**Kick-off: cordless robotic pool cleaner**

Owners of small family pools want the floor cleaned without hoses, mains leads or getting in. We need a battery-powered robot that vacuums a flat pool floor by itself. Plan for 30,000 a year.

**Cleaning**
- Draws 60 l/min, keeps back grit of 0.2 mm and holds 2.2 litres of debris.
- Covers a pool 4.5 m across on one charge, finding its own way.
- Runs 45 minutes. The rating is 7.4 V and 20 W, as for our other cordless pool tools.

**Surroundings**
- Chlorinated water at 5 to 35 °C, down to 3 m, IP68.

**Handling**
- The owner recovers it from the pool's edge with an ordinary pole, whose hook measures up to 20 mm across.
- It may come up full of water: allow 90 N. The dirt must stay inside.
- Emptying takes no tools, and charging must not open any sealed space.
- Dry mass up to 3.5 kg, so that one hand can carry it.
- It fits 450 x 340 x 320 mm, our carton's inside, lifting gear included.

**Cost**
- Factory cost up to 45 euros, for a shelf price near 150.

**Making it**
We are a consumer-goods maker with our own assembly lines and tool room. Regular suppliers cover sheet metal, machining, castings, forgings, plastics, rubber, foam, extrusions, wire goods, powder metal, printed parts and electronics.

Bring a layout, the main sums and an honest list of what still needs testing.

The designer's answer:

## What 20 W has to do

At 60 l/min the pump needs an estimated 0.046 N m at 2,000 rpm, or 9.6 W at the shaft. A small brushed motor then draws about 2.5 A x 7.4 V = 18.5 W. That leaves 1.5 W for moving, steering and turning back at walls.

The other load cases:
- **Depth:** 3 m of water presses with 30 kPa.
- **Lifting:** 3.1 kg of robot and 6 litres of water weigh 89 N, so every piece from cord to tub must carry 90 N.
- **Heat:** 18.5 - 9.6, or about 9 W of loss, must leave a sealed room in 35 °C water.

## One motor, and a jet that pushes

| Question | Option | Result |
|---|---|---|
| Travel | Two wheel motors and a pump | 1.5 W left for two drives, two more shaft seals, more cost |
| | **The pump's outlet as a jet** | One motor and one seal |
| Turning back | Bump sensor and a motor on the nozzle | Another drive and its control |
| | **Nozzle turret released by a drag vane** | Two small mouldings and two stops |
| Battery | In the tub | Wires must cross an endless swivel |
| | **In the turret with the motor** | No wire crosses |
| Pack | Above the motor | Standing, it makes about 358 mm, over the limit; lying, it adds 19 mm and sits higher |
| | **Beside the motor** | 290 mm high |

The 45-euro aim settles the first two rows.

Water enters a 100 x 18 mm mouth in the tub's floor, passes a flap, rises through a 180 micron mesh and reaches the impeller through the swivel's bore. It leaves through a nozzle 31 mm wide and 17.8 mm high. Less its web, and measured square to the jet, that is about 470 mm². One litre a second leaves at 2.1 m/s and pushes with 2.1 N.

## Making the turret turn only at a wall

The nozzle's middle lies 6 mm off the swivel. A straight jet would give 2.1 N x 6 mm = 0.013 N m, less than my estimate of 0.03 N m for friction. I turn the jet 18 degrees aside. Its line then passes 35 mm from the swivel and gives 0.07 N m.

In travel, drag lays a polypropylene vane back by 52 degrees, and a catch on its hub meets a stop on the shell. At a wall the drag ends, the vane floats up and the catch passes over the stop. The turret swings half a turn to the second stop. Laid back, the catch overlaps the stop by 2.2 mm; upright, it clears by 0.8 mm. The swivel's 0.3 mm of axial play also lets the turret tilt. At the catch, 120 mm out, that can take 0.8 mm of the overlap or 0.4 mm of the clearance, so a tolerance sum must settle the stop's height.

The blade measures 62 cm². At 0.2 m/s it feels about 0.15 N upright, or 10 N mm about its hinge, against at most 1.2 N mm of buoyancy. Laid back, the drag falls to about 0.4 of that, while the jet's push on the catch also helps the vane to rise: 0.07 N m / 120 mm = 0.6 N, acting 4.5 mm under the hinge, gives up to 2.7 N mm. With the buoyancy, that makes 3.9 N mm against about 4 N mm of drag. This balance is too narrow: the vane may rise in open water.

## Wandering over the floor

Two front wheels and a steering wheel carry the robot. The other pair hangs 1 mm clear and only stops rocking. The steering axle swings between 0 and 5 degrees, or 10 with its pin in the second hole, so the two directions of travel follow different lines. Fins on the shell guide the jet. A bladed roller runs free at one end, and its steel tube keeps it down under water.

## Sinking, but only just

The sealed turret floats, so ballast goes low in the tub: two sintered steel blocks of 43 x 54 x 31 mm, about 1 kg together. I want 2 N on each axle. The estimates, 3.1 kg against 2.6 litres displaced, give (3.1 - 2.6) x 9.81 / 2, or about 2.5 N. An error of only 0.1 litre shifts that by 0.5 N, so the trim must be set by weighing in water.

## Keeping the motor dry and cool

The motor is a 555 can with 3,000 rpm unloaded and 0.15 N m stalled. At 0.046 N m it turns at 3,000 x (1 - 0.046/0.15) = 2,080 rpm, within its rated 0.05 N m. It drives the impeller directly and runs in its own bearings.

A plastic base would hold the heat in. The motor therefore sits in an aluminium cup whose stem ends in the pump's water. I estimate 20 K over the pool, so 55 °C at worst; a 70 °C cut-out guards against a stall.

A sprung lip seal closes the shaft. The housing's 2 mm O-ring is pressed to 1.55 mm, a squeeze of 22%. Ribs stiffen the deck under the motor against the depth.

## Lifting it full

The cord is knotted under a 3 mm top cover. The load runs through housing, inner base, bottom plate and their screws to a locking plate under the shell's neck, then through two latches to the tub. Three ledges in the swivel see about 9 MPa, and each latch hook about 5 MPa at 45 N. For the cover I estimate 23 MPa at the cord's hole.

As the robot leaves the water, the inlet flap shuts. Water drains through a meshed opening with a second flap, which suction holds shut in use.

## Materials and processes at 30,000 a year

| Pieces | Material | Process | What it asks |
|---|---|---|---|
| Tub, shell, turret shells, cover, lid, latches, stops, arms, keepers, brush holder, switch, flap bars, roller caps, filter frame | ABS | Injection moulding | Walls mostly 2.3 to 3 mm, draft, rounded roots |
| Wheels, pivots, pins, glide ring, locking plate | Acetal | Injection moulding | Runs wet without grease |
| Tyres; roller on its tube | TPE; stainless 316 | Injection moulding; overmoulding | Shapes that strip from steel |
| Impeller | Glass-filled PP | Injection moulding | Open-faced blades |
| Vane, grab frame | PP | Injection moulding | Must float |
| Board carrier; LED window | PC-ABS V0; PC | Injection moulding | Flame resistance; clarity |
| Motor mount | Aluminium A380 | Die casting, turning, paint | Bores cut in one chucking |
| Ballast | Sintered steel | Pressed, sintered, blackened | Straight sides |
| Flaps; charging plug | Silicone | Die-cut sheet; moulding | Flat flap |
| Contact and sensor pins | Stainless 316 | Cold heading | Round sections |
| Floats; battery pad | Foam | Moulding; die-cut sheet | Plain shapes |
| Control board | FR4 | Etching, reflow | Flat outline |

Cost decides two of these. One flap, cut from sheet, serves both inlet and drain. The motor mount is cast because milling its cup from bar would waste most of the metal.

**Bought:** motor, two-cell 3.0 Ah pack, cut-out, connectors, spring contacts, seals, thrust washer, mesh, brush strip, magnet, rods, screws, washer and nut.

## Wires and cord

Pack and motor have short leads with latching plugs at the carrier's open front. The cut-out lies in one motor lead. Charging and water-sensing pins press on spring contacts, so the housing lifts off without wires. The retrieval cord carries two floats and a triangular frame for the pole.

## Assembly and service

1. Build the motor into its mount, then mount, pack, carrier and board onto the inner base.
2. Plug in, lay the O-ring, screw on the housing and test for leaks.
3. Fit impeller, bottom plate, switch, cover and vane.
4. Lock the turret into the shell with a 35 degree twist and one screw.
5. Fit ballast, flaps, wheels, brush and roller to the tub, lay in the filter and latch the shell on.

The owner opens two latches and lifts out the filter. The brush unclips. For a new pack, the turret is unlocked from the shell and its bottom plate taken off, because that covers the housing's screws.

## Check against the brief

| Target | Verdict |
|---|---|
| 450 x 340 x 320 mm | Met: about 401 x 302 x 290 over shelves, latch lips and switch lever; cord and frame lie beside the turret |
| 3.5 kg | To be weighed; estimate 3.1 kg |
| 60 l/min | To be tested; the motor has 8% of torque in hand |
| 0.2 mm grit | To be tested: the mesh is 180 micron, but the filter's rim has no seal; if grit gets past, its flange needs a gasket |
| 2.2 litres | To be tested by filling; estimate 2.3. With the mesh 64 mm above the pool floor, about 3.1 litres gross, less roughly a third for pockets and sloping sides, would leave 2.1. The mesh therefore lies at 68 mm, and 658 cm² x 0.4 cm adds 0.26 litres |
| 45 minutes | To be tested: 3.0 Ah x 7.4 V / 20 W = 67 minutes when new, and 53 once a fifth of the capacity has gone. Cells of 2.0 Ah would give 48 at 2.5 A, but only 44 at 20 W |
| 7.4 V, 20 W | To be tested; estimate 18.5 W |
| 4.5 m pool | To be tested: 0.2 m/s x 2,700 s x 0.1 m = 54 m², over three times the floor |
| 3 m, IP68 | To be tested |
| Chlorinated water, 5 to 35 °C | To be tested, with motor temperature and long soaking |
| 90 N lift | To be tested, the cover first |
| Dirt stays in | To be tested |
| 20 mm hook | Not shown: about 21 mm stays free beside a 10 mm knot in the frame, but the knot's size is a guess. Tie and measure it, and enlarge the frame if it is bigger |
| Emptying without tools | Met: two latches |
| Charging while sealed | Met: outside pins under a plug |
| 45 euros | Not costed; one motor, one shared flap and the cast mount serve it, but a parts list with suppliers' prices must settle it before tooling |

The weak spots are the vane's narrow balance, the ballast trim and the bin's volume. All three stay open. To keep one motor, the vane needs a larger blade or a catch that bears nearer the hinge's height. The ballast blocks' height must follow the weighing. The bin has only about 0.1 litre in hand, by a rough estimate, so its volume must be taken from the model and the mesh raised if it falls short.

design.py (build123d, millimetres) builds the pieces and their assembly, and ends with product, the parts list, where each made piece names the folder of its shop programs. Its other words: bodies: what moves as one, the first standing still; joins: how the copies of a body hold; joints: a tree, each at 0 in the pose drawn; after: joints that move first; holds_by: the pair that keeps a setting, or hand, or load; stops: copies that meet at the end of a range; loops: pins that close a linkage; followers: pushed along until they touch; rolls: how it runs on the floor; cables: drawn only; order: each copy with the way it comes from, and how far; show: about six seconds of the product at work; comes_out: pulls right out; along: threaded on before the wire is fixed; beside: lies by the product; limbs: a latch, tab or flap that bends as part of its piece; yearly: how many are made in a year; spec: the ratings, loads, sizes and flows of such a product; turn: leaves its place by turning; drives: what moves each axis; tools: tool points with their payload. Part 1 of 4:

FILE: design.py
"""Cordless jet-driven pool floor cleaner. x runs along it (the roller is at -x); the large mouldings share an origin on the floor under the swivel."""
import math
from functools import cache

from build123d import *


# Mouldings and their screws (2.9 x 9.5 thread-forming, A4)
WALL, DRAFT, LEAST_DRAFT, PIN_DRAFT = 2.5, 1.5, 0.7, 0.55
SHUT_DRAFT = 3  # where the halves of a mould shut on each other
CORNER_R, ROOT_R = 1.2, 0.9  # inside corners between walls, and at the roots of ribs, bosses and thin walls
SCREW_D, SCREW_L, PILOT_D, CLEAR_D, BOSS_D, HEAD_ROOM = 2.9, 9.5, 2.3, 3.3, 6.6, 6.4

# Hull: an octagon of rear face, rear facets, sides, front facets and front face
HULL_ANGLES = (0, 58, 90, 135, 180)
HULL = (168, 141, 144.5, 152, 153)  # distance of each face from the swivel
HULL_RADII = (22, 18, 14, 22)
RIM_Z, LAP_H, LAP_IN, LAP_PLAY, SEAT_IN = 68, 3, 1.45, 0.4, 3.3
RECESS_X0, RECESS_X1, RECESS_Y = -63.5, 26.5, 129
KNEE_R, FLOOR_R, CROWN_R, SCOOP_R, EDGE_R, SHELF_BLEND = 12, 4, 3, 2, 1.2, 3
LATCH_X = (RECESS_X0 + RECESS_X1) / 2

# Tub
FLOOR_Z, TUB_KNEE_Z = 17, 49
TUB_KNEE_LEAN, TUB_FLOOR_LEAN = (1, 1, 1.2, 0.6, 0.6), (12, 33, 31, 2, 2)
BAY_X, BAY_Y, BAY_Z = -101, 56, 50
CHEEK_Y, HOOD_X, HOOD_Z, HOOD_RIM = 90.5, -145, 45, 1
ARM_ROOM_X, ARM_ROOM_Y0, ARM_ROOM_Y1, ARM_ROOM_Z = -113, 59, 87.2, 43
RAMP_X0, RAMP_X1, RAMP_Z = -99, -63, 44.5
LEDGE_HALF, LEDGE_Y, LEDGE_Z = 22, 137.6, 61.7
MOUTH_X, MOUTH_W, MOUTH_L, MOUTH_Z0, MOUTH_Z1 = -22, 18, 100, 10, 40
FLAP_L, FLAP_R, FLAP_T, FLAP_SQUEEZE, FLAP_SCREW_X, FLAP_SCREW_YS, BAR_T = 107, 4, 1, 0.15, -36.5, (-34, 0, 34), 2.4
DRAIN_X, DRAIN_W, DRAIN_L, DRAIN_SLOTS, DRAIN_MESH = 66.5, 14, 96, 8, (21, 104)  # its flap opens when the robot is lifted out
BALLAST, BALLAST_R, BALLAST_X, BALLAST_Z, LID_RIM, LID_T = (43, 54, 31), 4, 20, 18.5, 3.5, 2
BALLAST_EDGE = (0.5, 0.2)  # chamfer and land
BRUSH_X, BRUSH_L, BRUSH_H = 88, 96, 8

# Running gear
WHEEL_D, WHEEL_W, RIM_D, TYRE_KEY, TYRE_STRETCH, AXLE_D, AXLE_L = 38, 11, 33, 0.8, 0.7, 4, 24
WHEEL_PLACES = [(-70, 48), (-70, -48), (35, 76), (35, -76)]
AXLE_LIFTS = (0, 0, 1, 1)  # the rear pair hangs clear of the floor and only stops rocking, so that the steering wheel keeps its load
WELL_L, WELL_W, WELL_Z, KEEPER_PITCH, KEEPER_T = 44, 14, 41, 52, 2.4
STEER_X, STEER_PIVOT_Y, STEER_WELL_L, STEER_WELL_W = 122, -27, 52, 25
ROD_L, ROD_PLAY, BUSH_D, BUSH_TOP = 60, 0.5, 9, 24.5  # the rod turns with its wheel, so that its free end rolls along the roof of its slot
PEG_D, PEG_BOSS, PEG_YS, STEER_ANGLES = 4, 4, (19.5, 27), (5, 10)
PEG_SLIT, PEG_BARB_W = 1.6, 2  # the narrow barbs pass the hole before the tips of the legs meet
PEG_PLACES = [(STEER_X - (y - STEER_PIVOT_Y) * math.tan(math.radians(a)) - (AXLE_D + PEG_D) / 2 / math.cos(math.radians(a)), y) for y, a in zip(PEG_YS, STEER_ANGLES)]
STEER_SCREWS = [(x, way * y) for x, y in ((BRUSH_X + 10, 39), (STEER_X + 14, 17.5)) for way in (-1, 1)]

# Roller and its arms
ROLLER_X, ROLLER_Z, ROLLER_R, ROLLER_L, ROLLER_HUB_R = -167, 25.5, 25.5, 105, 13
BLADES, BLADE_TWIST, BLADE_ROOT, BLADE_TIP = 6, 60, 2.6, 1.6
TUBE_D, TUBE_WALL, TUBE_L, STUB_D = 22, 1, 110, 6  # the steel tube keeps the roller down under water
ARM_Y0, ARM_Y1, ARM_R, DRUM_R, ARM_L, BEARING_L = 60.5, 85.5, 16.5, 14, 36.5, 9
DECK_STEP_X, DECK_HOLE_X, DRUM_BACK = 4, 15, 20.6
PIVOT_X, PIVOT_D, PIVOT_NECK = ROLLER_X + ARM_L, 8, 6.6

# Top shell
SHELL_KNEE_Z, SHELL_TOP_Z = 78, 140
SHELL_LEAN = (40, 1.3, 1.3, 1.3, 26)
CROWN_YS = (0, 45, 80, 108, 124, 135, 141.5, 145.5, 149)
CROWN = {0: (131, 130.5, 127.5, 122, 117, 110.5, 102.5, 91, 62),  # heights across the crown, at each x
         35: (129, 129, 127, 121.5, 117, 110.5, 102.5, 91, 62),
         70: (123, 124, 124, 120, 115.5, 109, 101.5, 90, 62),
         105: (114, 115, 116.5, 114.5, 111, 105, 98, 88, 62),
         140: (105, 105.5, 107, 106, 103, 98, 92, 84, 62),
         175: (95, 95, 96, 95, 93, 89, 84, 78, 62)}
NECK_R, NECK_Z, NECK_BORE, NECK_FOOT_Z = 68, 132.5, 24.2, 121.8
SHELF_X, SHELF_Y, SHELF_W, SHELF_Z, SHELF_FALL = -200, 20, 67, 122.5, 5
SKIRT = [(-210, 110), (-186, 105.5), (-153, 87)]  # lower edge of the front shelf's sides
FIN_PITCH, FIN_X0, FIN_X1, FIN_Z, FIN_T = 40, -194.5, -134, 174, 3.2
STOP_X, STOP_Y, STOP_TOP, STOP_SEAT_Z, STOP_SLOPE, STOP_FOOT_Z = -6.35, 107, 144.2, 122.3, 14, 109.5
STOP_BASE, STOP_FINGER = (18, 16), (-16.5, -10.5)
VENT_D, VENTS = 2.5, [(-75, 110), (-75, -110), (30, 98), (30, -98), (71, -27), (-71, 27)]
AIR_HOLE, NECK_VENT_R, NECK_RIBS = 2, 58, 8  # air leaves the neck between its ribs
HINGE_Y, HINGE_Z, HINGE_D, HINGE_L, EAR_X, EAR_W = 135.5, 72.2, 3, 70, 27, 6
LATCH_L, LATCH_OPEN, STEP_Y, STEP_Z = 84, 96, 131.4, 75.95  # the open latch lies on the step in the shell's recess
HOOK_HALF, HOOK_T = 20, 2.6
TONGUE_X0, TONGUE_X1, TONGUE_Z, TONGUE_T, TONGUE_ROOT = 30.5, 40.5, -13, 1.55, 7.2  # from the hinge
NOSE_CREST, DETENT_BEAD, DETENT_R = (-4, -11.2), (-2.9, -11.4), 0.8  # each tongue gives 0.6: 12 N at the lip to open, 7 N to shut

# Filter
FILTER_Z, MESH_Z, MESH_T, FLANGE_T, FLANGE_IN = 66.5, 68, 0.2, 1.5, 1.45  # the mesh lies high, to give the debris its 2.2 litres
FILTER_XS, FILTER_YS, FILTER_TOP = (-105, -52, 0, 52, 105), (-80, -21.5, 21.5, 80), 80  # its ribs
BUTTON_AT, BUTTON_D = (FILTER_XS[2], FILTER_YS[1]), 11  # it ties the mesh to a crossing of the ribs
POST_PLACES = [(x, y) for x in FILTER_XS[1::2] for y in FILTER_YS[1:3]]  # posts of the shell prop it against the pump's suction
HOLD_DOWNS = [(0, 168, 35), (58, 141, -75), (58, 141, -10), (90, 129, -12), (90, 129, 45), (135, 152, -20), (135, 152, 30), (180, 153, 35)]  # angle, distance, place along the wall

# Turret
FOOT_R, NOSE_X, NOSE_Y, NOSE_R = 77, -94, 24.5, 2
PLATE_Z, SEAM_Z, DECK_Z, DECK_T, FOOT_Z = 134, 146.5, 160, 3, 170
NOZZLE_Y0, NOZZLE_Y1, NOZZLE_Z1, WEB_Y = -21.5, 9.5, 154.3, -5.5
JET_SKEW = 18
# z, nose x, nose half width, crease x, crease y, widest x, half width, tail x
SHOULDER = [(FOOT_Z, -92.1, 24.2, -47.4, 60.3, 0, 76.7, 76.7), (175.5, -90, 24, -47, 56, -3, 69, 75.5), (181, -88, 23.7, -46, 52, -6, 59, 74.5)]
SHOULDER_RUN_OUT = (186.5, -86, 23.4, -45, 48, -9, 49, 73.5)  # the roof of the foot's pockets follows the shoulder
# the pockets beside the gully: z, front x, outer y at the front and at the back, corner radius
NOSE_PRONG = [(168, -89.6, 22.9, 35.7, ROOT_R), (179.5, -85.6, 22.5, 33, ROOT_R), (214, -73, 20.7, 22.6, ROOT_R), (219.5, -71.2, 20.3, 21, 0.4)]
TOWER = [SHOULDER[-1], (194, -83.1, 23, -44, 48.5, -9, 52.5, 72), (212, -76.5, 22, -41, 45.5, -12, 48.5, 69.5), (230, -70.5, 21, -39, 42.5, -14, 45.5, 67),
         (245, -67.7, 20.2, -39, 40.5, -15, 43.5, 65)]
TOWER_TOP = [TOWER[-1], (258, -65.8, 19.5, -40, 38.5, -16, 40.5, 55.5), (284, -62, 18.1, -41, 35.8, -17, 37.5, 50.5)]
TOP_X, TOP_Z, TOP_R, COVER_H, PLINTH_H = -35, 286.5, 200, 4.5, 5  # the top is an arc about y
PLINTH = [(-45, -28.5), (49, -13), (49, 13), (-45, 28.5)]
LIP = [(-49, -30), (-37, -38), (40, -20.5), (40, 20.5), (-37, 38), (-49, 30)]
COVER = [(-42.5, -26), (30, -15), (30, 15), (-42.5, 26)]
COVER_T = 3  # the cord lifts the robot by the cover
COVER_SCREWS = [(-37, -20.5), (-37, 20.5), (20, -11), (20, 11)]
SCOOP_X, SCOOP_Y, SCOOP_Z, SCOOP_TAPER, SCOOP_RISE = -40, 31.8, 249, 7, 14
DIMPLE_X, DIMPLE_Z, DIMPLE_D = 64, 237, 4
BROW_X, BROW_Z = -51, 257  # the shoulder that carries the water sensor
SENSOR_X, SENSOR_Y, SENSOR_Z, SENSOR_UP = -57.5, 10.5, 263, 3.5
PIN_D, PIN_COLLAR, PIN_RING, PIN_KNURL, PIN_FOOT_Z = 2, (5, 1.1), (2, 1.5), (-5.5, -2.5), 250.5
PORT_X, PORT_Z, PORT_UP, PORT_PITCH, PLUG_BEAD = 40, 257, 8.5, 8, 0.5
SWITCH_X, SWITCH_R, SWITCH_Z, SWITCH_SWING, POST_D, MAGNET_R = -32, 16, 276.4, 42, 6, 10
SWITCH_H, SWITCH_GAP, SWITCH_RING, MAGNET_DROP = 6.6, 1.6, (6, 1.5), 21
POST_H, RING_SEAT_D, RING_SEAT_H, RING_UP = 4.5, 8.4, 2.7, 1.8  # the seat squeezes the O-ring by 20%
LEAD_IN, LEAD_IN_L = 18, 1.1  # in the seat's mouth and on the post's tip, to ISO 3601-2
CLICK_AT, CLICK_ROOT, CLICK_NOSE, CLICK_T, CLICK_R, CLICK = 59, -26, 17, 1.7, 1.2, 0.55  # its spring arm, in degrees and mm: 4.5 N at the lever
CORD_X, CORD_D, LED_X, TETHER_X, TETHER_D = -5, 2.5, 8, 23, 2.8
KNOT_D, KNOT_Z = 10, 270  # the well for the cord's knot
GULLY_X, GULLY_Y, GULLY_Z = -69.6, 11.5, 165
SEAL_IN, SEAL_CORD, GROOVE_W, GROOVE_H, SEAL_LAND = 2.5, 2, 2.6, 1.55, 1.4
SEAL_CHORDS = [(-68, -58), (37, -51.4), (85, -6), (85, 6), (37, 51.4), (-68, 58)]
SPIGOT_R, EYE_R, SPIGOT_Z, LUG_R, LUG_Z = 21.4, 19, 120.5, 16.2, 123
LOCK_T, LOCK_HOOK, LOCK_TURN, THRUST_WASHER = 3.3, 3.6, 35, (44, 58, 1)  # under water the turret floats up against the washer
VANE_X, VANE_LEAN, VANE_T, VANE_PIN_Y, VANE_PIN_D = -7, 52, 4, -103.5, 4
STUB_ROOT_D, STUB_STEP_Y, VANE_STUB_D, BARB_WINDOW = 12, -89.3, 9, (1, 3.3)
JOURNAL_D, JOURNAL_END, KEY_W, KEY_END = 4.5, -113.8, 2.6, -86  # the thin journal takes the catch's load with little friction
CATCH_TIP, CATCH_NOSE_Y = (-4.5, -1.5), -115.5  # from the hinge, with the vane upright
HUB_Y0, HUB_Y1, HUB_D, COLLAR_D, CATCH_Y = -81.8, -113, 13, 16, -122
BLADE = [(83.2, 3), (121.5, 3), (122, 88), (92, 119), (51.5, 120), (53.5, 57), (75, 47)]  # out from the swivel, up from the hinge
BLADE_RADII = [0, 0, 55, 48, 11, 7, 7]

# Inside the turret
MOTOR_D, MOTOR_L, MOTOR_CAP, MOTOR_TABS, MOTOR_BOSS, MOTOR_BOSS_H, MOTOR_PITCH = 35.8, 57, 7, 4.5, 13, 4.5, 25  # 555 can
MOTOR_Z, SHAFT_D, SHAFT_L, FLAT_AT, THREAD_L, WASHER_T = 169.5, 4, 30, 1.5, 6.5, 0.5
LIP_SEAL_D, LIP_SEAL_W, LIP_SEAL_Z, SEAL_LIP_D = 12, 6, 158.2, 9.6  # shaft seal 4 x 12 x 6
MOUNT_T, MOUNT_TOP, MOUNT_R, MOUNT_EAR_R, MOUNT_EAR_ANGLES = 2.8, 193, 21.2, 25.5, (55, 140, -140, -55)
STEM_D, STEM_RING, STEM_GROOVE_Z = 18.9, (16, 2), 160.2  # the stem ends in the pump's water: 9 W of loss leave the can 20 K above it
CUT_OUT, CUT_OUT_X = (7.6, 20, 3.7), -26.5
IMPELLER_R, IMPELLER_Z, IMPELLER_H, IMPELLER_BLADES = 25, 155.8, 18.4, 5
SPIRAL_R0, SPIRAL_R1, SPIRAL_WRAP = 12, 24, 115  # blades that end at 14 degrees: 60 l/min take 0.046 N m at 2000 rpm
VOLUTE_R0, VOLUTE_R1, TONGUE_ANGLE, VOLUTE_WRAP, DUCT_T = 28.5, 46, 198, 298, 2.4
VOLUTE_LAP, VOLUTE_LAP_END = 2.4, -66  # the walls' half lap stays shut when the deck bows 0.45 at 3 m
PACK_X, PACK_Z, PACK = 38, 162, (19, 37, 68)  # two 18650 cells side by side
PAD, PAD_R, PAD_T = (16, 18), 2, 3
RIB_T, RIB_TOP, RIB_Y = 2.1, 170, 31.5  # the ribs that stiffen the deck
RIB_XS = (-52, -35.5, PACK_X - 10.7, PACK_X + 10.7)
CARRIER_X0, CARRIER_X1, CARRIER_Y, CARRIER_T, CARRIER_FOOT, CARRIER_NOTCH = -43, 50.8, 25.5, 1.8, 2.4, (-21, 15)
CARRIER_SCREWS, CARRIER_PILOTS = [(x, way * RIB_Y) for x in RIB_XS[1:3] for way in (-1, 1)], [(-4, way * RIB_Y) for way in (-1, 1)]
BOARD_X, BOARD_Z, BOARD_T = -46, 245, 1.6  # the board lies with its parts downward, and its own x runs toward the nose
BOARD, BOARD_SCREWS = [(16, -17), (0, -28.5), (-92, -19), (-92, 19), (0, 28.5), (16, 17)], [(-8, -21), (-8, 21), (-74, 0)]
SOCKETS = {"J1": ("Battery", -2, 0, 90), "J2": ("Motor", -17, 0, 90)}  # kind, place and turn on the board

# Floats and grab frame of the retrieval cord
FLOAT_D, GRAB_SIDE, GRAB_BAR, GRAB_H, SPOOL_D = 26, 76, 8, 8, 26


def tan(degrees):
    return math.tan(math.radians(degrees))


def polar(radius, degrees, at=(0, 0)):
    return at[0] + radius * math.cos(math.radians(degrees)), at[1] + radius * math.sin(math.radians(degrees))


FOOT_SCREW_R, FOOT_SCREW_ANGLES, NOSE_SCREW = 71.2, (35, 110, -35, -110), (-79, -3)
HOUSING_SCREWS = [polar(FOOT_SCREW_R, angle) for angle in FOOT_SCREW_ANGLES] + [NOSE_SCREW]
PLATE_SCREWS = [(-52, -48), (-52, 48), (30, -59), (30, 59)]
PLATE_SEAT_Z, PLATE_T = 141.5, 2.3
LOCK_SCREW = polar(17.6, 60)
LUG_ANGLES = (0, 120, 240)
MOUNT_SCREWS = [polar(MOUNT_EAR_R, angle) for angle in MOUNT_EAR_ANGLES]
MAGNET_AT = polar(MAGNET_R, -CLICK_AT)


def box(x0, x1, y0, y1):
    return [(x0, y0), (x1, y0), (x1, y1), (x0, y1)]


def about(x, y, length, width):
    return box(x - length / 2, x + length / 2, y - width / 2, y + width / 2)


def outline(points, radius=0, z=0, inset=0):
    """A closed outline at height z through the points, set in by inset, with rounded corners."""
    radii = list(radius) if isinstance(radius, (list, tuple)) else [radius] * len(points)
    spots = [Vector(*p, z) for p in points]
    if sum(a.cross(b).Z for a, b in zip(spots, spots[1:] + spots[:1])) < 0:
        spots, radii = spots[::-1], radii[::-1]
    turns = []
    for before, spot, after, r in zip(spots[-1:] + spots, spots, spots[1:] + spots[:1], radii):
        a, b = (before - spot).normalized(), (after - spot).normalized()
        half, convex, middle = math.radians(a.get_angle(b)) / 2, math.copysign(1, b.cross(a).Z), (a + b).normalized()
        spot, r = spot + middle * (convex * inset / math.sin(half)), r and max(r - convex * inset, 0.3)
        turns.append((spot + a * (r / math.tan(half)), spot + middle * (r / math.sin(half) - r), spot + b * (r / math.tan(half)), r))
    edges = []
    for (start, middle, end, r), following in zip(turns, turns[1:] + turns[:1]):
        edges += [Edge.make_three_point_arc(start, middle, end)] if r else []
        edges.append(Edge.make_line(end, following[0]))
    return Wire(edges)


def stack(*outlines):
    """A ruled loft through the outlines, whose flat sides are true planes."""
    loft = Solid.make_loft(list(outlines), ruled=True)
    flat = [face for face in loft.faces() if face.geom_type == GeomType.BSPLINE and face.is_planar]
    return Solid(Shell([Face(face.outer_wire()) if face in flat else face for face in loft.faces()])).fix() if flat else loft


def prism(points, z0, z1, radius=0, draft=DRAFT, inset=0):
    """The outline at z0, drawn to z1; it narrows on the way by the draft."""
    return stack(outline(points, radius, z0, inset), outline(points, radius, z1, inset + abs(z1 - z0) * tan(draft)))


def two_way(points, half, radius=0, draft=LEAST_DRAFT):
    """The outline on z = 0, drawn to both sides with draft."""
    return stack(*(outline(points, radius, z, abs(z) * tan(draft)) for z in (-half, 0, half)))


def peg(at, z0, z1, d, draft=LEAST_DRAFT):
    """A round boss or core pin, d across at z0, narrowing toward z1."""
    base, length = Plane((*at, z0), z_dir=(0, 0, math.copysign(1, z1 - z0))), abs(z1 - z0)
    return Solid.make_cone(d / 2, d / 2 - length * tan(draft), length, base) if draft else Solid.make_cylinder(d / 2, length, base)


def rod(start, end, d, draft=0):
    way = Vector(end) - Vector(start)
    return Plane(start, z_dir=way) * peg((0, 0), 0, way.length, d, draft)


def across(points, y0=-200, y1=200, radius=0):
    """A side outline (x, z), drawn straight along y."""
    return Plane.XZ * prism(points, -y1, -y0, radius, 0)


def along(points, x0, x1, radius=0):
    """An end outline (y, z), drawn straight along x."""
    return Plane.YZ * prism(points, x0, x1, radius, 0)


def slab(z0, z1):
    return prism(box(-400, 400, -400, 400), z0, z1, draft=0)


def edges_at(body, z):
    return [edge for edge in body.edges() if all(abs((edge @ s).Z - z) < 0.01 for s in (0, 0.5, 1))]


def blend_edges(body, rim_z):
    """The edges that the last feature has made, but for those on the rim."""
    return [edge for edge in body.edges(Select.NEW) if abs((edge @ 0.5).Z - rim_z) > 0.01]


def inside_corners(body, z=None):
    """The edges in which two faces meet in a sharp inside corner; with z, those at that height."""
    sides = {}
    for face in body.faces():
        for edge in face.edges() if z is None else edges_at(face, z):
            sides.setdefault(edge, []).append((edge % 0.5, face.normal_at(edge @ 0.5)))
    pairs = [(edge, *two) for edge, two in sides.items() if len(two) == 2]
    return ShapeList(edge for edge, (way, a), (_, b) in pairs if a.get_angle(b) > 50 and a.cross(b).dot(way) < 0)


def upright(edges):
    return ShapeList(edge for edge in edges if abs((edge % 0.5).Z) > 0.9)


def round_off(body, z, radius):
    """The body with its edges at height z rounded."""
    return body.fillet(radius, edges_at(body, z))


def rooted(walls, z, way, radius):
    """Walls that stand on a floor at z (way 1) or hang from it (-1), with rounded roots, on a sole that lies within that floor."""
    joined = slab(z, z - way).fuse(*walls)
    return joined.fillet(radius, inside_corners(joined, z))


def hollowed(body, room, z):
    """The body less a room that opens only in its flat underside, at z."""
    (foot, *outside), (opening, *inside) = (shape.faces().sort_by(Axis.Z) for shape in (body, room.split(Plane.XY.offset(z))))
    return Solid(Shell([*outside, *inside, *(foot - opening).faces()])).fix()


def both_sides(*shapes):
    return [*shapes, *(shape.mirror(Plane.XZ) for shape in shapes)]


def both_ends(*shapes):
    return [*shapes, *(shape.rotate(Axis.Z, 180) for shape in shapes)]


def turned(points, radius=0):
    """The outline (r, z) revolved about z."""
    return Solid.revolve(Plane.XZ * Face(outline(points, radius)), 360, Axis.Z)


def split_tip(tip, barb, root, slit, half):
    """What makes a barbed pin about z springy: a slit from its tip to the root, and two flats on the barb."""
    end = tip + math.copysign(1, tip - root)
    flats = [prism(box(way * half, way * 9, -9, 9), barb, end, draft=0) for way in (-1, 1)]
    return [along(box(-slit / 2, slit / 2, root, end), -9, 9, 0.4 * slit), *flats]


def wall_along(path, z0, z1, root, draft=LEAST_DRAFT, aside=0):
    """A rib on a curve through the points, or aside of it, root thick at z0."""
    curve = Edge.make_spline([Vector(*p) for p in path])
    sections = []
    for z in (z0, z1):
        less, steps = abs(z - z0) * tan(draft), [k / (2 * len(path)) for k in range(2 * len(path) + 1)]
        places = [(less + s * (curve.length - 2 * less)) / curve.length for s in steps]
        left, right = ([curve @ s + (curve % s).cross(Vector(0, 0, aside + way * (root / 2 - less))) + Vector(0, 0, z) for s in places] for way in (1, -1))
        sections.append(Wire([Edge.make_spline(left, parameters=steps), Edge.make_line(left[-1], right[-1]),
                              Edge.make_spline(right[::-1], parameters=steps), Edge.make_line(right[0], left[0])]))
    return stack(*sections)


def hull_outline(z, inset=0, lean=(0, 0, 0, 0, 0)):
    faces = [(polar(1, angle), far - less) for angle, far, less in zip(HULL_ANGLES, HULL, lean)]
    half = [((p * b[1] - q * a[1]) / (a[0] * b[1] - a[1] * b[0]), (q * a[0] - p * b[0]) / (a[0] * b[1] - a[1] * b[0])) for (a, p), (b, q) in zip(faces, faces[1:])]
    return outline(half + [(x, -y) for x, y in half[::-1]], HULL_RADII + HULL_RADII[::-1], z, inset)


def recess(levels, inset):
    """The hollow for a latch in the +y side; levels: height, floor's y, flare of its ends."""
    return stack(*(outline(box(RECESS_X0 - flare, RECESS_X1 + flare, y, 175), 3, z, -inset) for z, y, flare in levels))


def rim_plan(inset, z0, z1, draft=0):
    """The outline of the rim with both latch recesses, set in, and drawn from z0 to z1."""
    far = inset + abs(z1 - z0) * tan(draft)
    with BuildPart() as plan:
        add(stack(hull_outline(z0, inset), hull_outline(z1, far)))
        add(both_sides(prism(box(RECESS_X0, RECESS_X1, RECESS_Y, 175), z0, z1, 3, -draft, -inset)), mode=Mode.SUBTRACT)
    return plan.part


def well(plan, roof, radius, play, inset, corner=CORNER_R):
    """A pocket in the tub's underside, rounded under its roof; with an inset, the pocket and its wall."""
    return round_off(prism(plan, 5, roof + inset, radius, LEAST_DRAFT, -inset - play), roof + inset, corner + inset)


def arm_room(inset=0):
    return well(box(-175, ARM_ROOM_X, ARM_ROOM_Y0, ARM_ROOM_Y1), ARM_ROOM_Z, 1.8, 0.2, inset)


def cheek_face(inset=0):
    return Plane((0, CHEEK_Y - 0.3 - inset, FLOOR_Z), z_dir=(0, 1, -tan(LEAST_DRAFT)))


def hood():
    """The bulge on a front facet that houses an arm."""
    steps = [(0, 0, -0.3), (2.5, 0.9, 0.7), (5, 4, 3), (7.5, 10, 7), (10, 21, 13)]  # up, back and in
    with BuildPart() as bulge:
        add(Solid.make_loft([outline(box(HOOD_X + back, -105, BAY_Y + 2, CHEEK_Y - less), 4, HOOD_Z + up) for up, back, less in steps]))
        add(prism(box(HOOD_X, -105, BAY_Y + 2, CHEEK_Y + 0.3), HOOD_Z, FLOOR_Z, 4, 0)
            & across([(HOOD_X - 0.01, HOOD_Z + 1), (HOOD_X + 4.5, FLOOR_Z), (-100, FLOOR_Z), (-100, HOOD_Z + 1)], radius=[0, 7, 0, 0]))
        split(bisect_by=cheek_face(), keep=Keep.BOTTOM)
    return bulge.part


def hood_rim():
    """The raised lip round a hood's mouth."""
    lean = Plane((HOOD_X - 0.2, 0, HOOD_Z), x_dir=(0, 1, 0), z_dir=(HOOD_Z - FLOOR_Z, 0, 4.5))
    steps = [(0, 0.6), (0.7, 0), (2.6, 0), (4.6, 2.4)]  # back and in
    return lean * stack(*(outline(box(BAY_Y + 4, CHEEK_Y + HOOD_RIM, -21, 1 + HOOD_RIM), [1, 2, 4.5, 1], back, less) for back, less in steps))


def crease():
    """The thin wedge that runs up the facet from the back of a hood."""
    foot = Vector(HULL[3] * -math.sqrt(2) + CHEEK_Y + 0.9, CHEEK_Y, 0)
    plan = [(-4, -5), (-1.4, 0), (6, 5), (4, -1)]
    return stack(*(outline([(foot.X + x + far, foot.Y + y - far) for x, y in plan], 0, z) for z, far in ((RAMP_Z + 0.3, 0), (RIM_Z - 5, 0.45))))


def hood_hollow():
    corner = (HOOD_X + WALL, ARM_ROOM_Y1 - 0.5)
    side = corner[1] - corner[0] - HULL[3] * math.sqrt(2) + 1.2
    with BuildPart() as hollow:
        add(prism([corner, (corner[0], corner[1] - side), (corner[0] + side, corner[1])], ARM_ROOM_Z - 1, HOOD_Z + 10, 1.5))
        add(hood().moved(Pos(0, 0, -WALL)), mode=Mode.INTERSECT)
        fillet([edge for edge in hollow.edges(Select.NEW) if edge.center().Z > ARM_ROOM_Z + WALL], ROOT_R)
    return hollow.part


def ramp(inset=0):
    """The cut-away under a front facet, outside the arm's cheek."""
    run = (RAMP_X1 - RAMP_X0) / (RAMP_Z - FLOOR_Z)
    side = outline([(-180, 5), (RAMP_X1 + 12 * run, 5), (RAMP_X0, RAMP_Z), (-180, RAMP_Z)], [0, 0, 6, 0], 0, -inset)
    cut = Solid.extrude(Plane.XZ.offset(-80) * Face(side), (0, 100, 0)).split(cheek_face(inset), Keep.TOP)
    return cut if inset else cut.fillet(CORNER_R, [edge for edge in cut.faces().sort_by(Axis.Y)[0].edges() if edge.center().Z > 25 and edge.center().X > -179])


def rod_slot(inset=0):
    """The slot that the steering rod swings in."""
    back, end = STEER_X + AXLE_D / 2 + 0.1, ROD_L / 2 + 1.5
    fan = [(back, STEER_PIVOT_Y), (back, end), (STEER_X - 18, end), (STEER_X - 13, 10), (STEER_X - 3, STEER_PIVOT_Y)]
    return well(fan, (WHEEL_D + AXLE_D) / 2, 1, 0.21, inset, ROOT_R - 0.4 * inset)


def brush_slots(more=0):
    return [about(BRUSH_X, way * (BRUSH_L / 2 + 3.6 + more / 4), 8.4 + more, 3.6 + more) for way in (-1, 1)]


def ballast_plan(more, z0, z1, draft):
    """The outline round both ballast blocks, set out by more."""
    return prism(about(0, 0, BALLAST[0], 2 * BALLAST[1]), z0, z1, BALLAST_R, draft, -more)


def wells(inset=0):
    """The blind pockets in the underside for roller, wheels, steering rod, ballast and the brush's barbs."""
    pockets = [well(box(-190, BAY_X, -BAY_Y, BAY_Y), BAY_Z, 2, 0.2, inset)]
    pockets += [well(about(x, y, WELL_L, WELL_W), WELL_Z, 1.8, 0.3, inset) for x, y in WHEEL_PLACES]
    seats = [prism(about(x, y, AXLE_D + 0.1, AXLE_L + 0.6), FLOOR_Z - 1, (WHEEL_D + AXLE_D) / 2 + lift + inset, 0.5 * bool(inset), LEAST_DRAFT, -inset - 0.07)
             for (x, y), lift in zip(WHEEL_PLACES, AXLE_LIFTS)]
    pockets += [seat if inset else seat.fillet(CORNER_R, seat.edges().group_by(Axis.Z)[-1].sort_by(SortBy.LENGTH)[-2:]) for seat in seats]
    pockets += [prism(about(x, y, KEEPER_PITCH + 9.6, AXLE_L + 4.6), FLOOR_Z - 1, FLOOR_Z + lift + inset, AXLE_L / 2 + 2, LEAST_DRAFT, -0.8 * inset)
                for (x, y), lift in zip(WHEEL_PLACES, AXLE_LIFTS) if lift]
    pockets += [well(about(STEER_X, 0, STEER_WELL_L, STEER_WELL_W), WELL_Z, 4, 0.3, inset), rod_slot(inset),
                peg((STEER_X, STEER_PIVOT_Y), FLOOR_Z - 1, BUSH_TOP + inset, BUSH_D + 0.45 + 2 * inset)]
    pockets += [well(about(BALLAST_X, 0, BALLAST[0], 2 * BALLAST[1]), BALLAST_Z + BALLAST[2] + 0.3, BALLAST_R, 0.8, inset)]
    pockets += [well(slot, FLOOR_Z + 4.2, 1.2, 0.1, inset, ROOT_R - 0.4 * inset) for slot in brush_slots(2)]
    return pockets


@cache
def tub_body(inset=0):
    """The tub as a solid; with an inset, the room inside it."""
    top, lift, seat = RIM_Z + LAP_H + bool(inset), inset * 0.42, inset * SEAT_IN / WALL
    with BuildPart() as body:
        add(stack(hull_outline(FLOOR_Z + inset, lift, [lean * (1 - 0.02 * inset * (lean < 5)) + (inset - lift) * (lean < 15) for lean in TUB_FLOOR_LEAN]),
                  hull_outline(TUB_KNEE_Z + lift, inset, [max(lean, lift) for lean in TUB_KNEE_LEAN]),
                  hull_outline(top, seat, [0 if inset else -lean * LAP_H / (RIM_Z - TUB_KNEE_Z) for lean in TUB_KNEE_LEAN])))
        if not inset:
            fillet(edges_at(body, TUB_KNEE_Z), KNEE_R)
        fillet(edges_at(body, FLOOR_Z + inset), FLOOR_R - inset)
        add(both_sides(recess([(25, RECESS_Y - 0.6, 1.3), (RIM_Z + 7, RECESS_Y + 0.1, -0.2)], seat)), mode=Mode.SUBTRACT)
        if inset == WALL:
            fillet(blend_edges(body, top), ROOT_R)
        if not inset:
            fillet(blend_edges(body, top), EDGE_R)
            add(both_sides(hood(), crease()))
        add(both_sides(ramp(inset)), mode=Mode.SUBTRACT)
        if not inset:
            add(both_sides(hood_rim()))
        add(both_sides(arm_room(inset)) + wells(inset), mode=Mode.SUBTRACT)
    return body.part


def ledges():
    """The ledge that a latch's hook bears on, and the two beads that its tongues click behind."""
    bead_y, bead_z = HINGE_Y + DETENT_BEAD[0], HINGE_Z + DETENT_BEAD[1]
    foot, head = DETENT_R, DETENT_R + 0.15
    wall = [(bead_y - head, RIM_Z), (bead_y - foot, bead_z - foot), (bead_y + foot, bead_z - foot), (bead_y + head, RIM_Z)]
    with BuildPart() as shelf:
        add(prism(box(-LEDGE_HALF, LEDGE_HALF, RECESS_Y - 1, LEDGE_Y), RIM_Z, LEDGE_Z))
        fillet(shelf.faces().sort_by(Axis.Z)[0].edges().sort_by(Axis.Y)[-1], 1)
        add(prism(box(2 - LEDGE_HALF, LEDGE_HALF - 2, RECESS_Y, LEDGE_Y - 3), LEDGE_Z - 1, RIM_Z - WALL), mode=Mode.SUBTRACT)
        fillet(inside_corners(shelf), ROOT_R)
        for x in ((TONGUE_X0 + TONGUE_X1) / 2, -(TONGUE_X0 + TONGUE_X1) / 2):
            plan = about(x, RECESS_Y + 2, TONGUE_X1 - TONGUE_X0 + 1.5, 6)
            section = along(wall, x - 9, x + 9, [0, foot - 0.03, foot - 0.03, 0]) + along(box(RECESS_Y - 2, bead_y, RIM_Z - 2, RIM_Z), x - 9, x + 9)
            add(section & prism(plan, RIM_Z, bead_z - 2, draft=1))
    return shelf.part.moved(Pos(LATCH_X, 0, 0))


def keyhole(y0, y1, d):
    """The seat of a pivot pin in a cheek; its throat is too narrow to let the pin out."""
    neck = d / 2 - 1
    with BuildPart() as notch:
        add(rod((PIVOT_X, y0, ROLLER_Z), (PIVOT_X, y1, ROLLER_Z), d + 0.2))
        add(across([(PIVOT_X + way * x, z) for way, side in ((1, 1), (-1, -1))
                    for x, z in [(neck, ROLLER_Z), (neck, ROLLER_Z - 4.5), (neck + 1.5, FLOOR_Z - 1)][::side]], y0, y1))
    return notch.part


def mouth(inset=0):
    return stack(*(outline(about(MOUTH_X, 0, MOUTH_W, MOUTH_L), 5, z, -inset + (z - FLOOR_Z) * tan(LEAST_DRAFT)) for z in (FLOOR_Z, MOUTH_Z1 + (not inset))))


def drain_slots():
    pitch = (DRAIN_L + 2) / DRAIN_SLOTS
    return [prism(about(DRAIN_X, pitch * (k - (DRAIN_SLOTS - 1) / 2), DRAIN_W, pitch - 2), FLOOR_Z - 1, FLOOR_Z + WALL + 1, 2, 1) for k in range(DRAIN_SLOTS)]


KEEPER_AT = [(x, y, FLOOR_Z + lift) for (x, y), lift in zip(WHEEL_PLACES, AXLE_LIFTS)]
KEEPER_SCREWS = [(x + way * KEEPER_PITCH / 2, y, z) for x, y, z in KEEPER_AT for way in (-1, 1)] + [(*at, FLOOR_Z) for at in STEER_SCREWS]
DRAIN_SCREWS = [(FLAP_SCREW_X + DRAIN_X - MOUTH_X, y, FLOOR_Z) for y in FLAP_SCREW_YS]


@cache
def make_tub():
    with BuildPart() as tub:
        add(tub_body())
        add(tub_body(WALL), mode=Mode.SUBTRACT)
        fillet([edge for roof in (BAY_Z, ARM_ROOM_Z, RAMP_Z) for edge in inside_corners(tub, roof + WALL)], CORNER_R)
        add([*both_sides(hood_hollow()), slab(RIM_Z, RIM_Z + 5) - rim_plan(LAP_IN, RIM_Z, RIM_Z + 5)], mode=Mode.SUBTRACT)
        # suction mouth with its skirt and riser, the drain, and blind bosses for the keepers and the flaps
        skirt = prism(about(MOUTH_X, 0, MOUTH_W, MOUTH_L), FLOOR_Z, MOUTH_Z0, 5, LEAST_DRAFT, -2.1)
        bosses = [prism(box(FLAP_SCREW_X - 3.6, MOUTH_X - MOUTH_W / 2 - 1, y - 3.6, y + 3.6), FLOOR_Z + 1, MOUTH_Z1, [3.5, 0, 0, 3.5], LEAST_DRAFT)
                  for y in FLAP_SCREW_YS] + [peg(at, z + 1, z + 10.5, BOSS_D) for *at, z in KEEPER_SCREWS]
        add([*both_sides(*ledges().solids()), mouth(WALL - 0.4), skirt, *bosses])
        add([mouth(), prism(about(MOUTH_X, 0, MOUTH_W, MOUTH_L), FLOOR_Z, MOUTH_Z0 - 1, 5, -LEAST_DRAFT), *drain_slots()], mode=Mode.SUBTRACT)
        fillet([edge for edge in upright(inside_corners(tub)) if FLAP_SCREW_X < edge.center().X < MOUTH_X and abs(edge.center().Y) < MOUTH_L / 2], CORNER_R + 0.3)
        tops = [z + lift for z in ((WHEEL_D + AXLE_D) / 2 + WALL, FLOOR_Z + 10.5) for lift in (0, max(AXLE_LIFTS))]  # of the axles' seats and the bosses
        ledge_ends = [edge for edge in upright(inside_corners(tub)) if abs(abs(edge.center().X - LATCH_X) - LEDGE_HALF) < 0.5 and edge.center().Z > LEDGE_Z + 2]
        fillet([edge for z in tops for edge in inside_corners(tub, z)] + ledge_ends, ROOT_R)
        pads = [edge for edge in inside_corners(tub, FLOOR_Z + WALL) if edge.center().X > 0 and abs(edge.center().Y) > BALLAST[1] + 4]  # too low to round
        for z in (FLOOR_Z, FLOOR_Z + WALL, FLOOR_Z + WALL + max(AXLE_LIFTS)):
            fillet([edge for edge in inside_corners(tub, z) if edge not in pads], CORNER_R)
        boss = rooted([peg((0, 0), 1, 10.5, BOSS_D)], WALL, 1, 0.6) & peg((0, 0), 1, 11, BOSS_D + 1.5, 0)  # its root stays clear of the drain's mesh
        add([Pos(at) * boss for at in DRAIN_SCREWS])
        holes = [peg(at, z, z + 8.3, PILOT_D, 0) for *at, z in KEEPER_SCREWS + DRAIN_SCREWS]
        holes += [peg((FLAP_SCREW_X, y), MOUTH_Z1, MOUTH_Z1 - 9.6, PILOT_D, 0) for y in FLAP_SCREW_YS]
        holes += [peg((FLAP_SCREW_X, y), FLOOR_Z, MOUTH_Z1 - 11.6, 3.4) for y in FLAP_SCREW_YS]
        add(holes + both_sides(keyhole(ARM_ROOM_Y1 - 2, CHEEK_Y + 2, PIVOT_D), keyhole(BAY_Y - 2, ARM_ROOM_Y0 + 2, PIVOT_NECK)), mode=Mode.SUBTRACT)
    return tub.part


@cache
def crown(inset=0):
    """All that lies under the shell's top face."""
    sections = []
    for x in sorted({*CROWN, *(-x for x in CROWN)}):
        half = [Vector(x, y, z) for y, z in zip(CROWN_YS, CROWN[abs(x)])]
        spots = [Vector(x, -p.Y, p.Z) for p in half[:0:-1]] + half
        normals = [Vector(1, 0, 0).cross((p - a).normalized() + (b - p).normalized()).normalized() for a, p, b in zip(spots, spots[1:], spots[2:])]
        spots = [p - n * inset for p, n in zip(spots, [Vector(0, -1, 0), *normals, Vector(0, 1, 0)])]
        runs = [0, *(math.hypot(b - a, q - p) for a, b, p, q in zip(CROWN_YS, CROWN_YS[1:], CROWN[0], CROWN[0][1:]))]
        steps = [sum(runs[:k + 1]) for k in range(len(runs))]
        sections.append(Wire([Edge.make_spline(spots, parameters=[-s for s in steps[:0:-1]] + steps), Edge.make_line(spots[-1], spots[0])]))
    return Solid.make_loft(sections)


def scoop(inset=0):
    """The sloping hollow in a rear facet."""
    low, high = [(45, 175), (45, 141), (190, 50.5), (190, 175)], [(37, 175), (42, 96), (190, 3.5), (190, 175)]
    return stack(outline(low, [0, 10, 0, 0], SHELL_KNEE_Z - inset * 0.3, -inset * 1.05), outline(high, [0, 22, 0, 0], 133 - inset * 0.3, -inset * 1.05))


def shelf_block(inset=0):
    """A deflector's shelf as a solid, standing on the rim's plane."""
    with BuildPart() as block:
        add(prism(box(SHELF_X - 1, -92, SHELF_Y - SHELF_W / 2, SHELF_Y + SHELF_W / 2), RIM_Z, 130, [27, 0, 0, 27], 1, inset))
        split(bisect_by=Plane((SHELF_X, 0, SHELF_Z - inset), z_dir=(tan(SHELF_FALL), 0, 1)), keep=Keep.BOTTOM)
        fillet([e for e in block.faces().sort_by(Axis.Z)[-1].edges() if e.center().X < -95], 3.5 - inset)
    return block.part


def outside_wall(shape, wall_x, lean=LEAST_DRAFT):
    """What lies outside the hull's wall under a shelf; there the wall leans out."""
    return shape.split(Plane((wall_x, 0, RIM_Z), z_dir=(-1, 0, -tan(lean))), Keep.TOP)


def under_skirt(wall_x):
    """What lies under the lower edge of a shelf; the halves of the mould shut on each other beside its upright edge, which leans"""
    return outside_wall(across(SKIRT + [(SKIRT[-1][0], RIM_Z - 2), (SKIRT[0][0], RIM_Z - 2)], -40, 80), wall_x, SHUT_DRAFT)


def shelf_room(part):
    """A hollow on one side of the wall under a shelf, rounded where it meets that wall."""
    wall = min(part.faces(), key=lambda face: -abs(face.normal_at().X) * face.area)
    return part.fillet(ROOT_R, [edge for edge in wall.edges() if (edge @ 0.5).Z > RIM_Z + 1])


SHELF_WALLS = [(-HULL[4] - 0.3, 0), (-HULL[0] - 0.3, 180)]  # x of the wall under each shelf, and the turn that takes it to its end


def fin(y):
    side = [(FIN_X0, 116), (FIN_X1 + 14, 112), (FIN_X1 + 0.5, 118.5), (FIN_X1 - 6, FIN_Z - 1), (FIN_X0 + 1, FIN_Z + 1)]
    with BuildPart() as blade:
        add(prism(about(FIN_X1, y, 150, FIN_T + 2 * (SHELF_Z - 110) * tan(0.6)), 110, FIN_Z + 3, draft=0.6))
        add(across([(FIN_X0 + 5, 110), *((x, SHELF_Z - (x - SHELF_X) * tan(SHELF_FALL)) for x in (FIN_X0 + 5, -100)), (-100, 110)], y - 5, y + 5))
        fillet([edge for edge in inside_corners(blade) if edge not in upright(blade.edges())], ROOT_R)
        add(across(side, y - 2.8, y + 2.8, [0, 0, 8, 5, 29]), mode=Mode.INTERSECT)
        split(bisect_by=Plane((SHELF_X, 0, SHELF_Z - 1.8), z_dir=(tan(SHELF_FALL), 0, 1)))
    return blade.part


def stop_pocket(inset=0):
    """The sloping pocket and the socket that the -y stop sits in."""
    with BuildPart() as pocket:
        add(prism(about(STOP_X, -STOP_Y, *STOP_BASE), STOP_SEAT_Z + 8, STOP_SEAT_Z - 10, 0.4, 1, -0.45 - inset))
        split(bisect_by=Plane((STOP_X, -STOP_Y, STOP_SEAT_Z - 2.6 - inset), z_dir=(0, -tan(STOP_SLOPE), 1)))
        add(Pos(STOP_X, -STOP_Y) * Rot(0, 0, 90) * peg((0, 0), STOP_SEAT_Z, STOP_FOOT_Z - inset, BOSS_D + 0.6 + 2 * inset))
        if inset:
            fillet(inside_corners(pocket), CORNER_R)
    return pocket.part


@cache
def shell_body(inset=0):
    """The top shell as a solid; with an inset, the room inside it."""
    low = RIM_Z - bool(inset)
    with BuildPart() as body:
        add(stack(hull_outline(low, inset), hull_outline(SHELL_KNEE_Z, inset, [0.2] * 5), hull_outline(SHELL_TOP_Z, inset * 1.05, SHELL_LEAN)))
        add(crown(inset), mode=Mode.INTERSECT)
        fillet(body.faces().sort_by(Axis.Z)[-1].edges(), CORNER_R if inset else CROWN_R)
        add(both_sides(scoop(inset)), mode=Mode.SUBTRACT)
        fillet(blend_edges(body, low), ROOT_R + 0.1 if inset else SCOOP_R)
        add(both_sides(recess([(RIM_Z - 2, RECESS_Y + 0.05, -0.05), (87, RECESS_Y - 1.5, 0.4), (130, RECESS_Y - 15, 1.6)], inset)), mode=Mode.SUBTRACT)
        fillet(blend_edges(body, low), ROOT_R if inset else EDGE_R)
        add(turned([(0, 110), (NECK_R + 0.5 - inset, 110), (NECK_R - inset, NECK_Z - inset), (0, NECK_Z - inset)], [0, 0, CORNER_R if inset else 2.8, 0]))
        if not inset:
            fillet(body.edges(Select.NEW), ROOT_R)
        for wall_x, turn in SHELF_WALLS:
            if inset:
                inner = shelf_block(inset).split(Plane((wall_x + inset + 0.7, 0, SHELL_KNEE_Z), z_dir=(1, 0, -tan(LEAST_DRAFT))), Keep.TOP)
                add((shelf_room(inner) - slab(0, SHELL_KNEE_Z - 2)).rotate(Axis.Z, turn))
            else:
                add((shelf_block() - under_skirt(wall_x)).rotate(Axis.Z, turn))
                fillet([edge for edge in body.edges(Select.NEW) if (edge @ 0.5).Z > SHELL_KNEE_Z], SHELF_BLEND)
        add(both_ends(stop_pocket(inset)), mode=Mode.SUBTRACT)
    return body.part


CRADLE_W, FINGER_WEB, FINGER_L, FINGER_T, BARB_L = 3.2, 5, 12, 1.6, 4
CRADLE_XS = [EAR_X + side * (EAR_W + CRADLE_W + 0.8) / 2 for side in (-1, 1)]
FINGER_ROOT = CRADLE_XS[0] - CRADLE_W / 2 - FINGER_WEB
FINGER_END, FINGER_Y, FINGER_TOP = FINGER_ROOT - FINGER_L, HINGE_Y + HINGE_D / 2 + 0.15, HINGE_Z + 2.4
BARB_Y, BARB_Z = HINGE_Y, HINGE_Z + HINGE_D / 2 + 0.1  # the barbs reach over the pin's crown, so that the open latch cannot lever it out


def lug(x, width):
    return prism(box(x - width / 2, x + width / 2, RECESS_Y, HINGE_Y + 3.7), RIM_Z, STEP_Z - 0.4, draft=1) & along(
        box(120, HINGE_Y + 3.8, 60, HINGE_Z + 3.8), x - 3, x + 3, [0, 0, 3.8, 0])

def hinge_seat():
    """Cradles carry the hinge pin; two end walls and two sprung fingers keep it in. The origin is in the recess's middle."""
    r = HINGE_D / 2 + 0.1
    inner, outer = FINGER_Y, FINGER_Y + FINGER_T
    barb = [(outer - 0.3, BARB_Z), (BARB_Y, BARB_Z), (BARB_Y + 0.02, BARB_Z + 0.4), (inner, FINGER_TOP + 1), (outer - 0.3, FINGER_TOP)]
    web = [(FINGER_ROOT, RIM_Z), (CRADLE_XS[0], RIM_Z), (CRADLE_XS[0], RIM_Z + WALL), (FINGER_ROOT + WALL * tan(DRAFT), RIM_Z + WALL)]
    with BuildPart() as seat:
        add([lug(x, CRADLE_W) for x in CRADLE_XS])
        add([rod((0, HINGE_Y, HINGE_Z + 0.1), (HINGE_L, HINGE_Y, HINGE_Z + 0.1), 2 * r),
             prism(box(0, HINGE_L, HINGE_Y - r, HINGE_Y + r), HINGE_Z + 0.1, STEP_Z, draft=-2)], mode=Mode.SUBTRACT)
        add(lug(HINGE_L / 2 + 1.1, 1.6))
        add(prism(box(FINGER_END, CRADLE_XS[0], inner, outer), RIM_Z, FINGER_TOP, draft=PIN_DRAFT))
        add(Plane.XZ * prism(web, -RECESS_Y, -inner - 0.5, [0, 0, 0, 2], 0))  # ties the finger's root to the wall
        fillet([edge for edge in seat.edges(Select.NEW) if (edge @ 0.5).Y > inner and (edge @ 0.5).Z > RIM_Z + 0.1], ROOT_R)
        add(along(barb, FINGER_END + 0.3, FINGER_END + BARB_L))
        mirror(about=Plane.YZ)
    return seat.part


def recess_step():
    """The blended step behind a latch."""
    section = [(RECESS_Y - 1.2, RIM_Z), (STEP_Y, RIM_Z), (STEP_Y - 0.15, STEP_Z), (RECESS_Y - 0.6, STEP_Z), (RECESS_Y - 1.2, STEP_Z + 4)]
    return along(section, RECESS_X0 - 0.6, RECESS_X1 + 0.6, [0, 0, 0.5, 1.5, 0])


def filter_posts():
    """Crosses that hang from low pads on the neck's ribs."""
    arm, half = 5.5, 1.15
    cross = [polar(math.hypot(x, y), math.degrees(math.atan2(y, x)) + 90 * k) for k in range(4) for x, y in ((arm, -half), (arm, half), (half, half))]
    post = rooted([prism(cross, NECK_Z - WALL, FILTER_TOP + 0.1, [0, 0, ROOT_R] * 4, PIN_DRAFT)], NECK_Z - WALL - 0.2, -1, ROOT_R)
    return [Pos(*at) * (post & peg((0, 0), NECK_Z, FILTER_TOP, 2 * arm + 3.6, 0)) for at in POST_PLACES]


def hold_downs():
    """Ribs on the shell's wall that bear on the filter's flange."""
    low = RIM_Z + LAP_H + FLANGE_T + 0.1
    return both_sides(*(Rot(0, 0, angle) * prism(box(far - 4.8, far, at - 0.7, at + 0.7), low, NECK_Z, draft=-PIN_DRAFT) for angle, far, at in HOLD_DOWNS))


def swivel_tube():
    """The tube that carries the glide ring, with the ribs that stiffen the neck."""
    with BuildPart() as tube:
        add(peg((0, 0), NECK_Z - 1, NECK_FOOT_Z, 2 * (NECK_BORE + WALL)))
        with PolarLocations(0, NECK_RIBS, 180 / NECK_RIBS):
            add(prism(box(NECK_BORE + 1, NECK_R - 1.5, -0.8, 0.8), NECK_Z - 1, NECK_FOOT_Z + 5))
    return tube.part


def shell_holes():
    bore = peg((0, 0), NECK_FOOT_Z - 1, NECK_Z + 1, 2 * NECK_BORE + 0.3) + peg((0, 0), NECK_Z, NECK_Z - 2, 2 * (NECK_BORE + ROOT_R), 45)
    vents = [peg(at, 134, 100, VENT_D, 0) for at in VENTS]
    vents += [peg(polar(NECK_VENT_R, 360 * k / NECK_RIBS), NECK_Z + 1, NECK_Z - 4, AIR_HOLE, 0) for k in range(NECK_RIBS)]
    return [bore, *both_ends(peg((STOP_X, -STOP_Y), STOP_FOOT_Z - 3, STOP_FOOT_Z + 1, CLEAR_D, 0)), *vents]


@cache
def make_shell():
    fins = both_ends(fin(SHELF_Y - FIN_PITCH / 2), fin(SHELF_Y + FIN_PITCH / 2))
    tube = rooted([swivel_tube()], NECK_Z - WALL, -1, ROOT_R) & peg((0, 0), NECK_FOOT_Z - 1, NECK_Z, 2 * NECK_R - 3.2, 0)
    with BuildPart() as shell:
        add(hollowed(shell_body() + fins, shell_body(WALL) - [*hold_downs(), tube, *filter_posts()], RIM_Z))
        add([shelf_room(outside_wall(shelf_block(WALL), wall_x)).rotate(Axis.Z, turn) for wall_x, turn in SHELF_WALLS], mode=Mode.SUBTRACT)
        add(both_sides(recess_step(), *hinge_seat().moved(Pos(LATCH_X, 0, 0)).solids()))
        rebate = rim_plan(LAP_IN - LAP_PLAY, RIM_Z, RIM_Z + LAP_H + FLANGE_T + 0.1, LEAST_DRAFT)
        add([rebate, *shell_holes()], mode=Mode.SUBTRACT)
    return shell.part


def tongue():
    """The detent's spring at the latch's +x end; its nose has a gentle lead-in and a steep back."""
    (y, z), tip, low = NOSE_CREST, RECESS_Y - HINGE_Y + 0.5, TONGUE_Z - TONGUE_T
    root = [(TONGUE_ROOT + 2, TONGUE_Z), (TONGUE_ROOT - 2, TONGUE_Z + 2.5), (TONGUE_ROOT - 1.9, TONGUE_Z)]
    side = [*root, (y + (z - TONGUE_Z) / tan(63), TONGUE_Z), (y, z), (tip, z - (y - tip) * tan(15)), (tip, low + 0.13), (TONGUE_ROOT + 2, low - 0.04)]
    middle = (TONGUE_X1 - TONGUE_X0) / 2
    blade = Plane.YZ * prism(side, TONGUE_X0, TONGUE_X1, [0, 0, 0.8, 0.4, 0.4, 0.4, 0.4, 0], PIN_DRAFT, -middle * tan(PIN_DRAFT))
    return blade & Plane.XZ * prism(box(TONGUE_X0, TONGUE_X1, -20, 0), -10, 8, draft=LEAST_DRAFT)


@cache
def make_latch():
    """x along the hinge, y outward, z up; the origin is on the hinge."""
    paddle = [(139.8, 77.3), (139.8, 61), (144.2, 56.4), (150.5, 54.6), (151.2, 57.1), (145.6, 58.7), (142.4, 62.2), (142.4, 77.3)]
    top, tip = LEDGE_Z - HINGE_Z - 0.1, RECESS_Y - HINGE_Y - 0.05
    with BuildPart() as latch:
        add(along([(y - HINGE_Y, z - HINGE_Z) for y, z in paddle], -LATCH_L / 2, LATCH_L / 2, [0.8, 7, 6, 1, 1, 4, 5, 1.4]))
        add(Plane.XZ * prism(box(-LATCH_L / 2 + 0.2, LATCH_L / 2 - 0.2, -22, 5.7), -2, -24, [0, 0, 6, 6], 1), mode=Mode.INTERSECT)
        add(prism(box(-LATCH_L / 2, LATCH_L / 2, 0, 16), -20, 8, [0, 0, 6, 6], 0), mode=Mode.INTERSECT)
        # the stiff hook carries the tub, and its tip is the stop when shut
        hook = [(6.4, top + 1.4), (4.45, top + 1.4), (4.3, top + 0.05), (tip + 1.5, top - 0.1), (tip, top - 0.9), (tip, top - HOOK_T + 0.15), (7.5, top - HOOK_T)]
        add(along(hook, -HOOK_HALF, HOOK_HALF, [0, 0, 1, 0, 0.4, 0.4, 0]) & Plane.XZ * prism(box(-HOOK_HALF, HOOK_HALF, -20, 0), -8, 8, draft=1))
        add([tongue(), tongue().mirror(Plane.YZ)])
        for x in (-EAR_X, EAR_X):  # ears
            add(Plane.XZ * prism(about(x, 0, EAR_W, 7.2), -5.6, 3.6, draft=1) & along(box(-3.6, 9, -3.5, 3.5), x - 4, x + 4, [3.4, 0, 0, 3.4]))
        add(rod((-LATCH_L, 0, 0), (LATCH_L, 0, 0), HINGE_D + 0.2), mode=Mode.SUBTRACT)
    return latch.part


@cache
def make_stop():
    """The origin is on the screw's axis at the top of the base; the finger leans toward -y."""
    top, rise = STOP_TOP - STOP_SEAT_Z, tan(STOP_SLOPE)
    with BuildPart() as stop:
        half, (front, back) = STOP_BASE[1] / 2, STOP_FINGER
        add(Plane.YZ * two_way([(-half, -half * rise), (-half, -half * rise - 2.4), (half, half * rise - 2.4), (half, half * rise)], STOP_BASE[0] / 2, 0.5))
        add(Plane.YZ * two_way([(3.5, 0), (back, 15), (back, top), (front, top), (front, 11.5), (-4, -2)], 2.2, [0, 3, 0.8, 0.8, 4, 0]))
        add(Plane.YZ * two_way([(4.2, 0.3), (-8.8, 13.9), (-10.3, 12.5), (2, -0.5)], 7.5) & across([(-7.5, -1), (7.5, -1), (2.1, 14.5), (-2.1, 14.5)]))  # gusset
        add(peg((0, 0), -1.2, STOP_FOOT_Z - STOP_SEAT_Z, BOSS_D + 0.2))
        add(peg((0, 0), STOP_FOOT_Z - STOP_SEAT_Z, -2, PILOT_D, PIN_DRAFT), mode=Mode.SUBTRACT)
    return stop.part


@cache
def make_mesh():
    """Woven cloth that lets the water through; it is drawn as a closed sheet"""
    with BuildPart() as mesh:
        add(rim_plan(SEAT_IN + 2.7, 0, MESH_T))
        add(peg(BUTTON_AT, 0, MESH_T, BUTTON_D - 4, 0), mode=Mode.SUBTRACT)
    return mesh.part


FRAME_FOOT, FRAME_SEAT, FRAME_TOP = (z - MESH_Z for z in (FILTER_Z, RIM_Z + LAP_H, FILTER_TOP))


@cache
def make_filter_frame():
    """The origin is on the mesh's underside."""
    with BuildPart() as frame:
        add(rim_plan(SEAT_IN + 0.35, FRAME_SEAT, FRAME_FOOT, 2))
        fillet([edge for edge in upright(frame.edges()) if abs(edge.center().Y) > RECESS_Y + 4 and abs(edge.center().X - LATCH_X) < RECESS_X1 - LATCH_X + 4.5], CORNER_R)
        add(rim_plan(FLANGE_IN, FRAME_SEAT, FRAME_SEAT + FLANGE_T))
        add(rim_plan(SEAT_IN + 2.5, FRAME_SEAT + FLANGE_T, 1.8, 2), mode=Mode.SUBTRACT)
        fillet(upright(inside_corners(frame)), 2)
        fillet(inside_corners(frame, 1.8), CORNER_R)
        add(rim_plan(SEAT_IN + 6, FRAME_FOOT, 2), mode=Mode.SUBTRACT)
        ribs = [prism(about(x, 0, 2.2, 300), MESH_T, FRAME_TOP, draft=1) for x in FILTER_XS]
        ribs += [prism(about(0, y, 360, 2.2), MESH_T, FRAME_TOP, draft=1) for y in FILTER_YS]
        grid = ribs[0].fuse(*ribs[1:])
        add(grid.fillet(CORNER_R, inside_corners(grid)) & rim_plan(SEAT_IN + 1.7, FRAME_FOOT, FRAME_TOP + 1, 1))
        add([peg(BUTTON_AT, 0, end, BUTTON_D, 3) for end in (FRAME_FOOT, -FRAME_FOOT)])
        add(make_mesh(), mode=Mode.SUBTRACT)
    return frame.part


def make_drain_mesh():
    """The same cloth, drawn as a closed sheet"""
    with BuildPart() as mesh:
        Box(*DRAIN_MESH, MESH_T, align=(Align.CENTER, Align.CENTER, Align.MIN))
    return mesh.part


def round_nose(edges, inset):
    section = Face(Wire(edges))
    return section.fillet_2d(max(NOSE_R - inset, CORNER_R + 0.3), section.vertices().sort_by(Axis.X)[:2]).outer_wire()
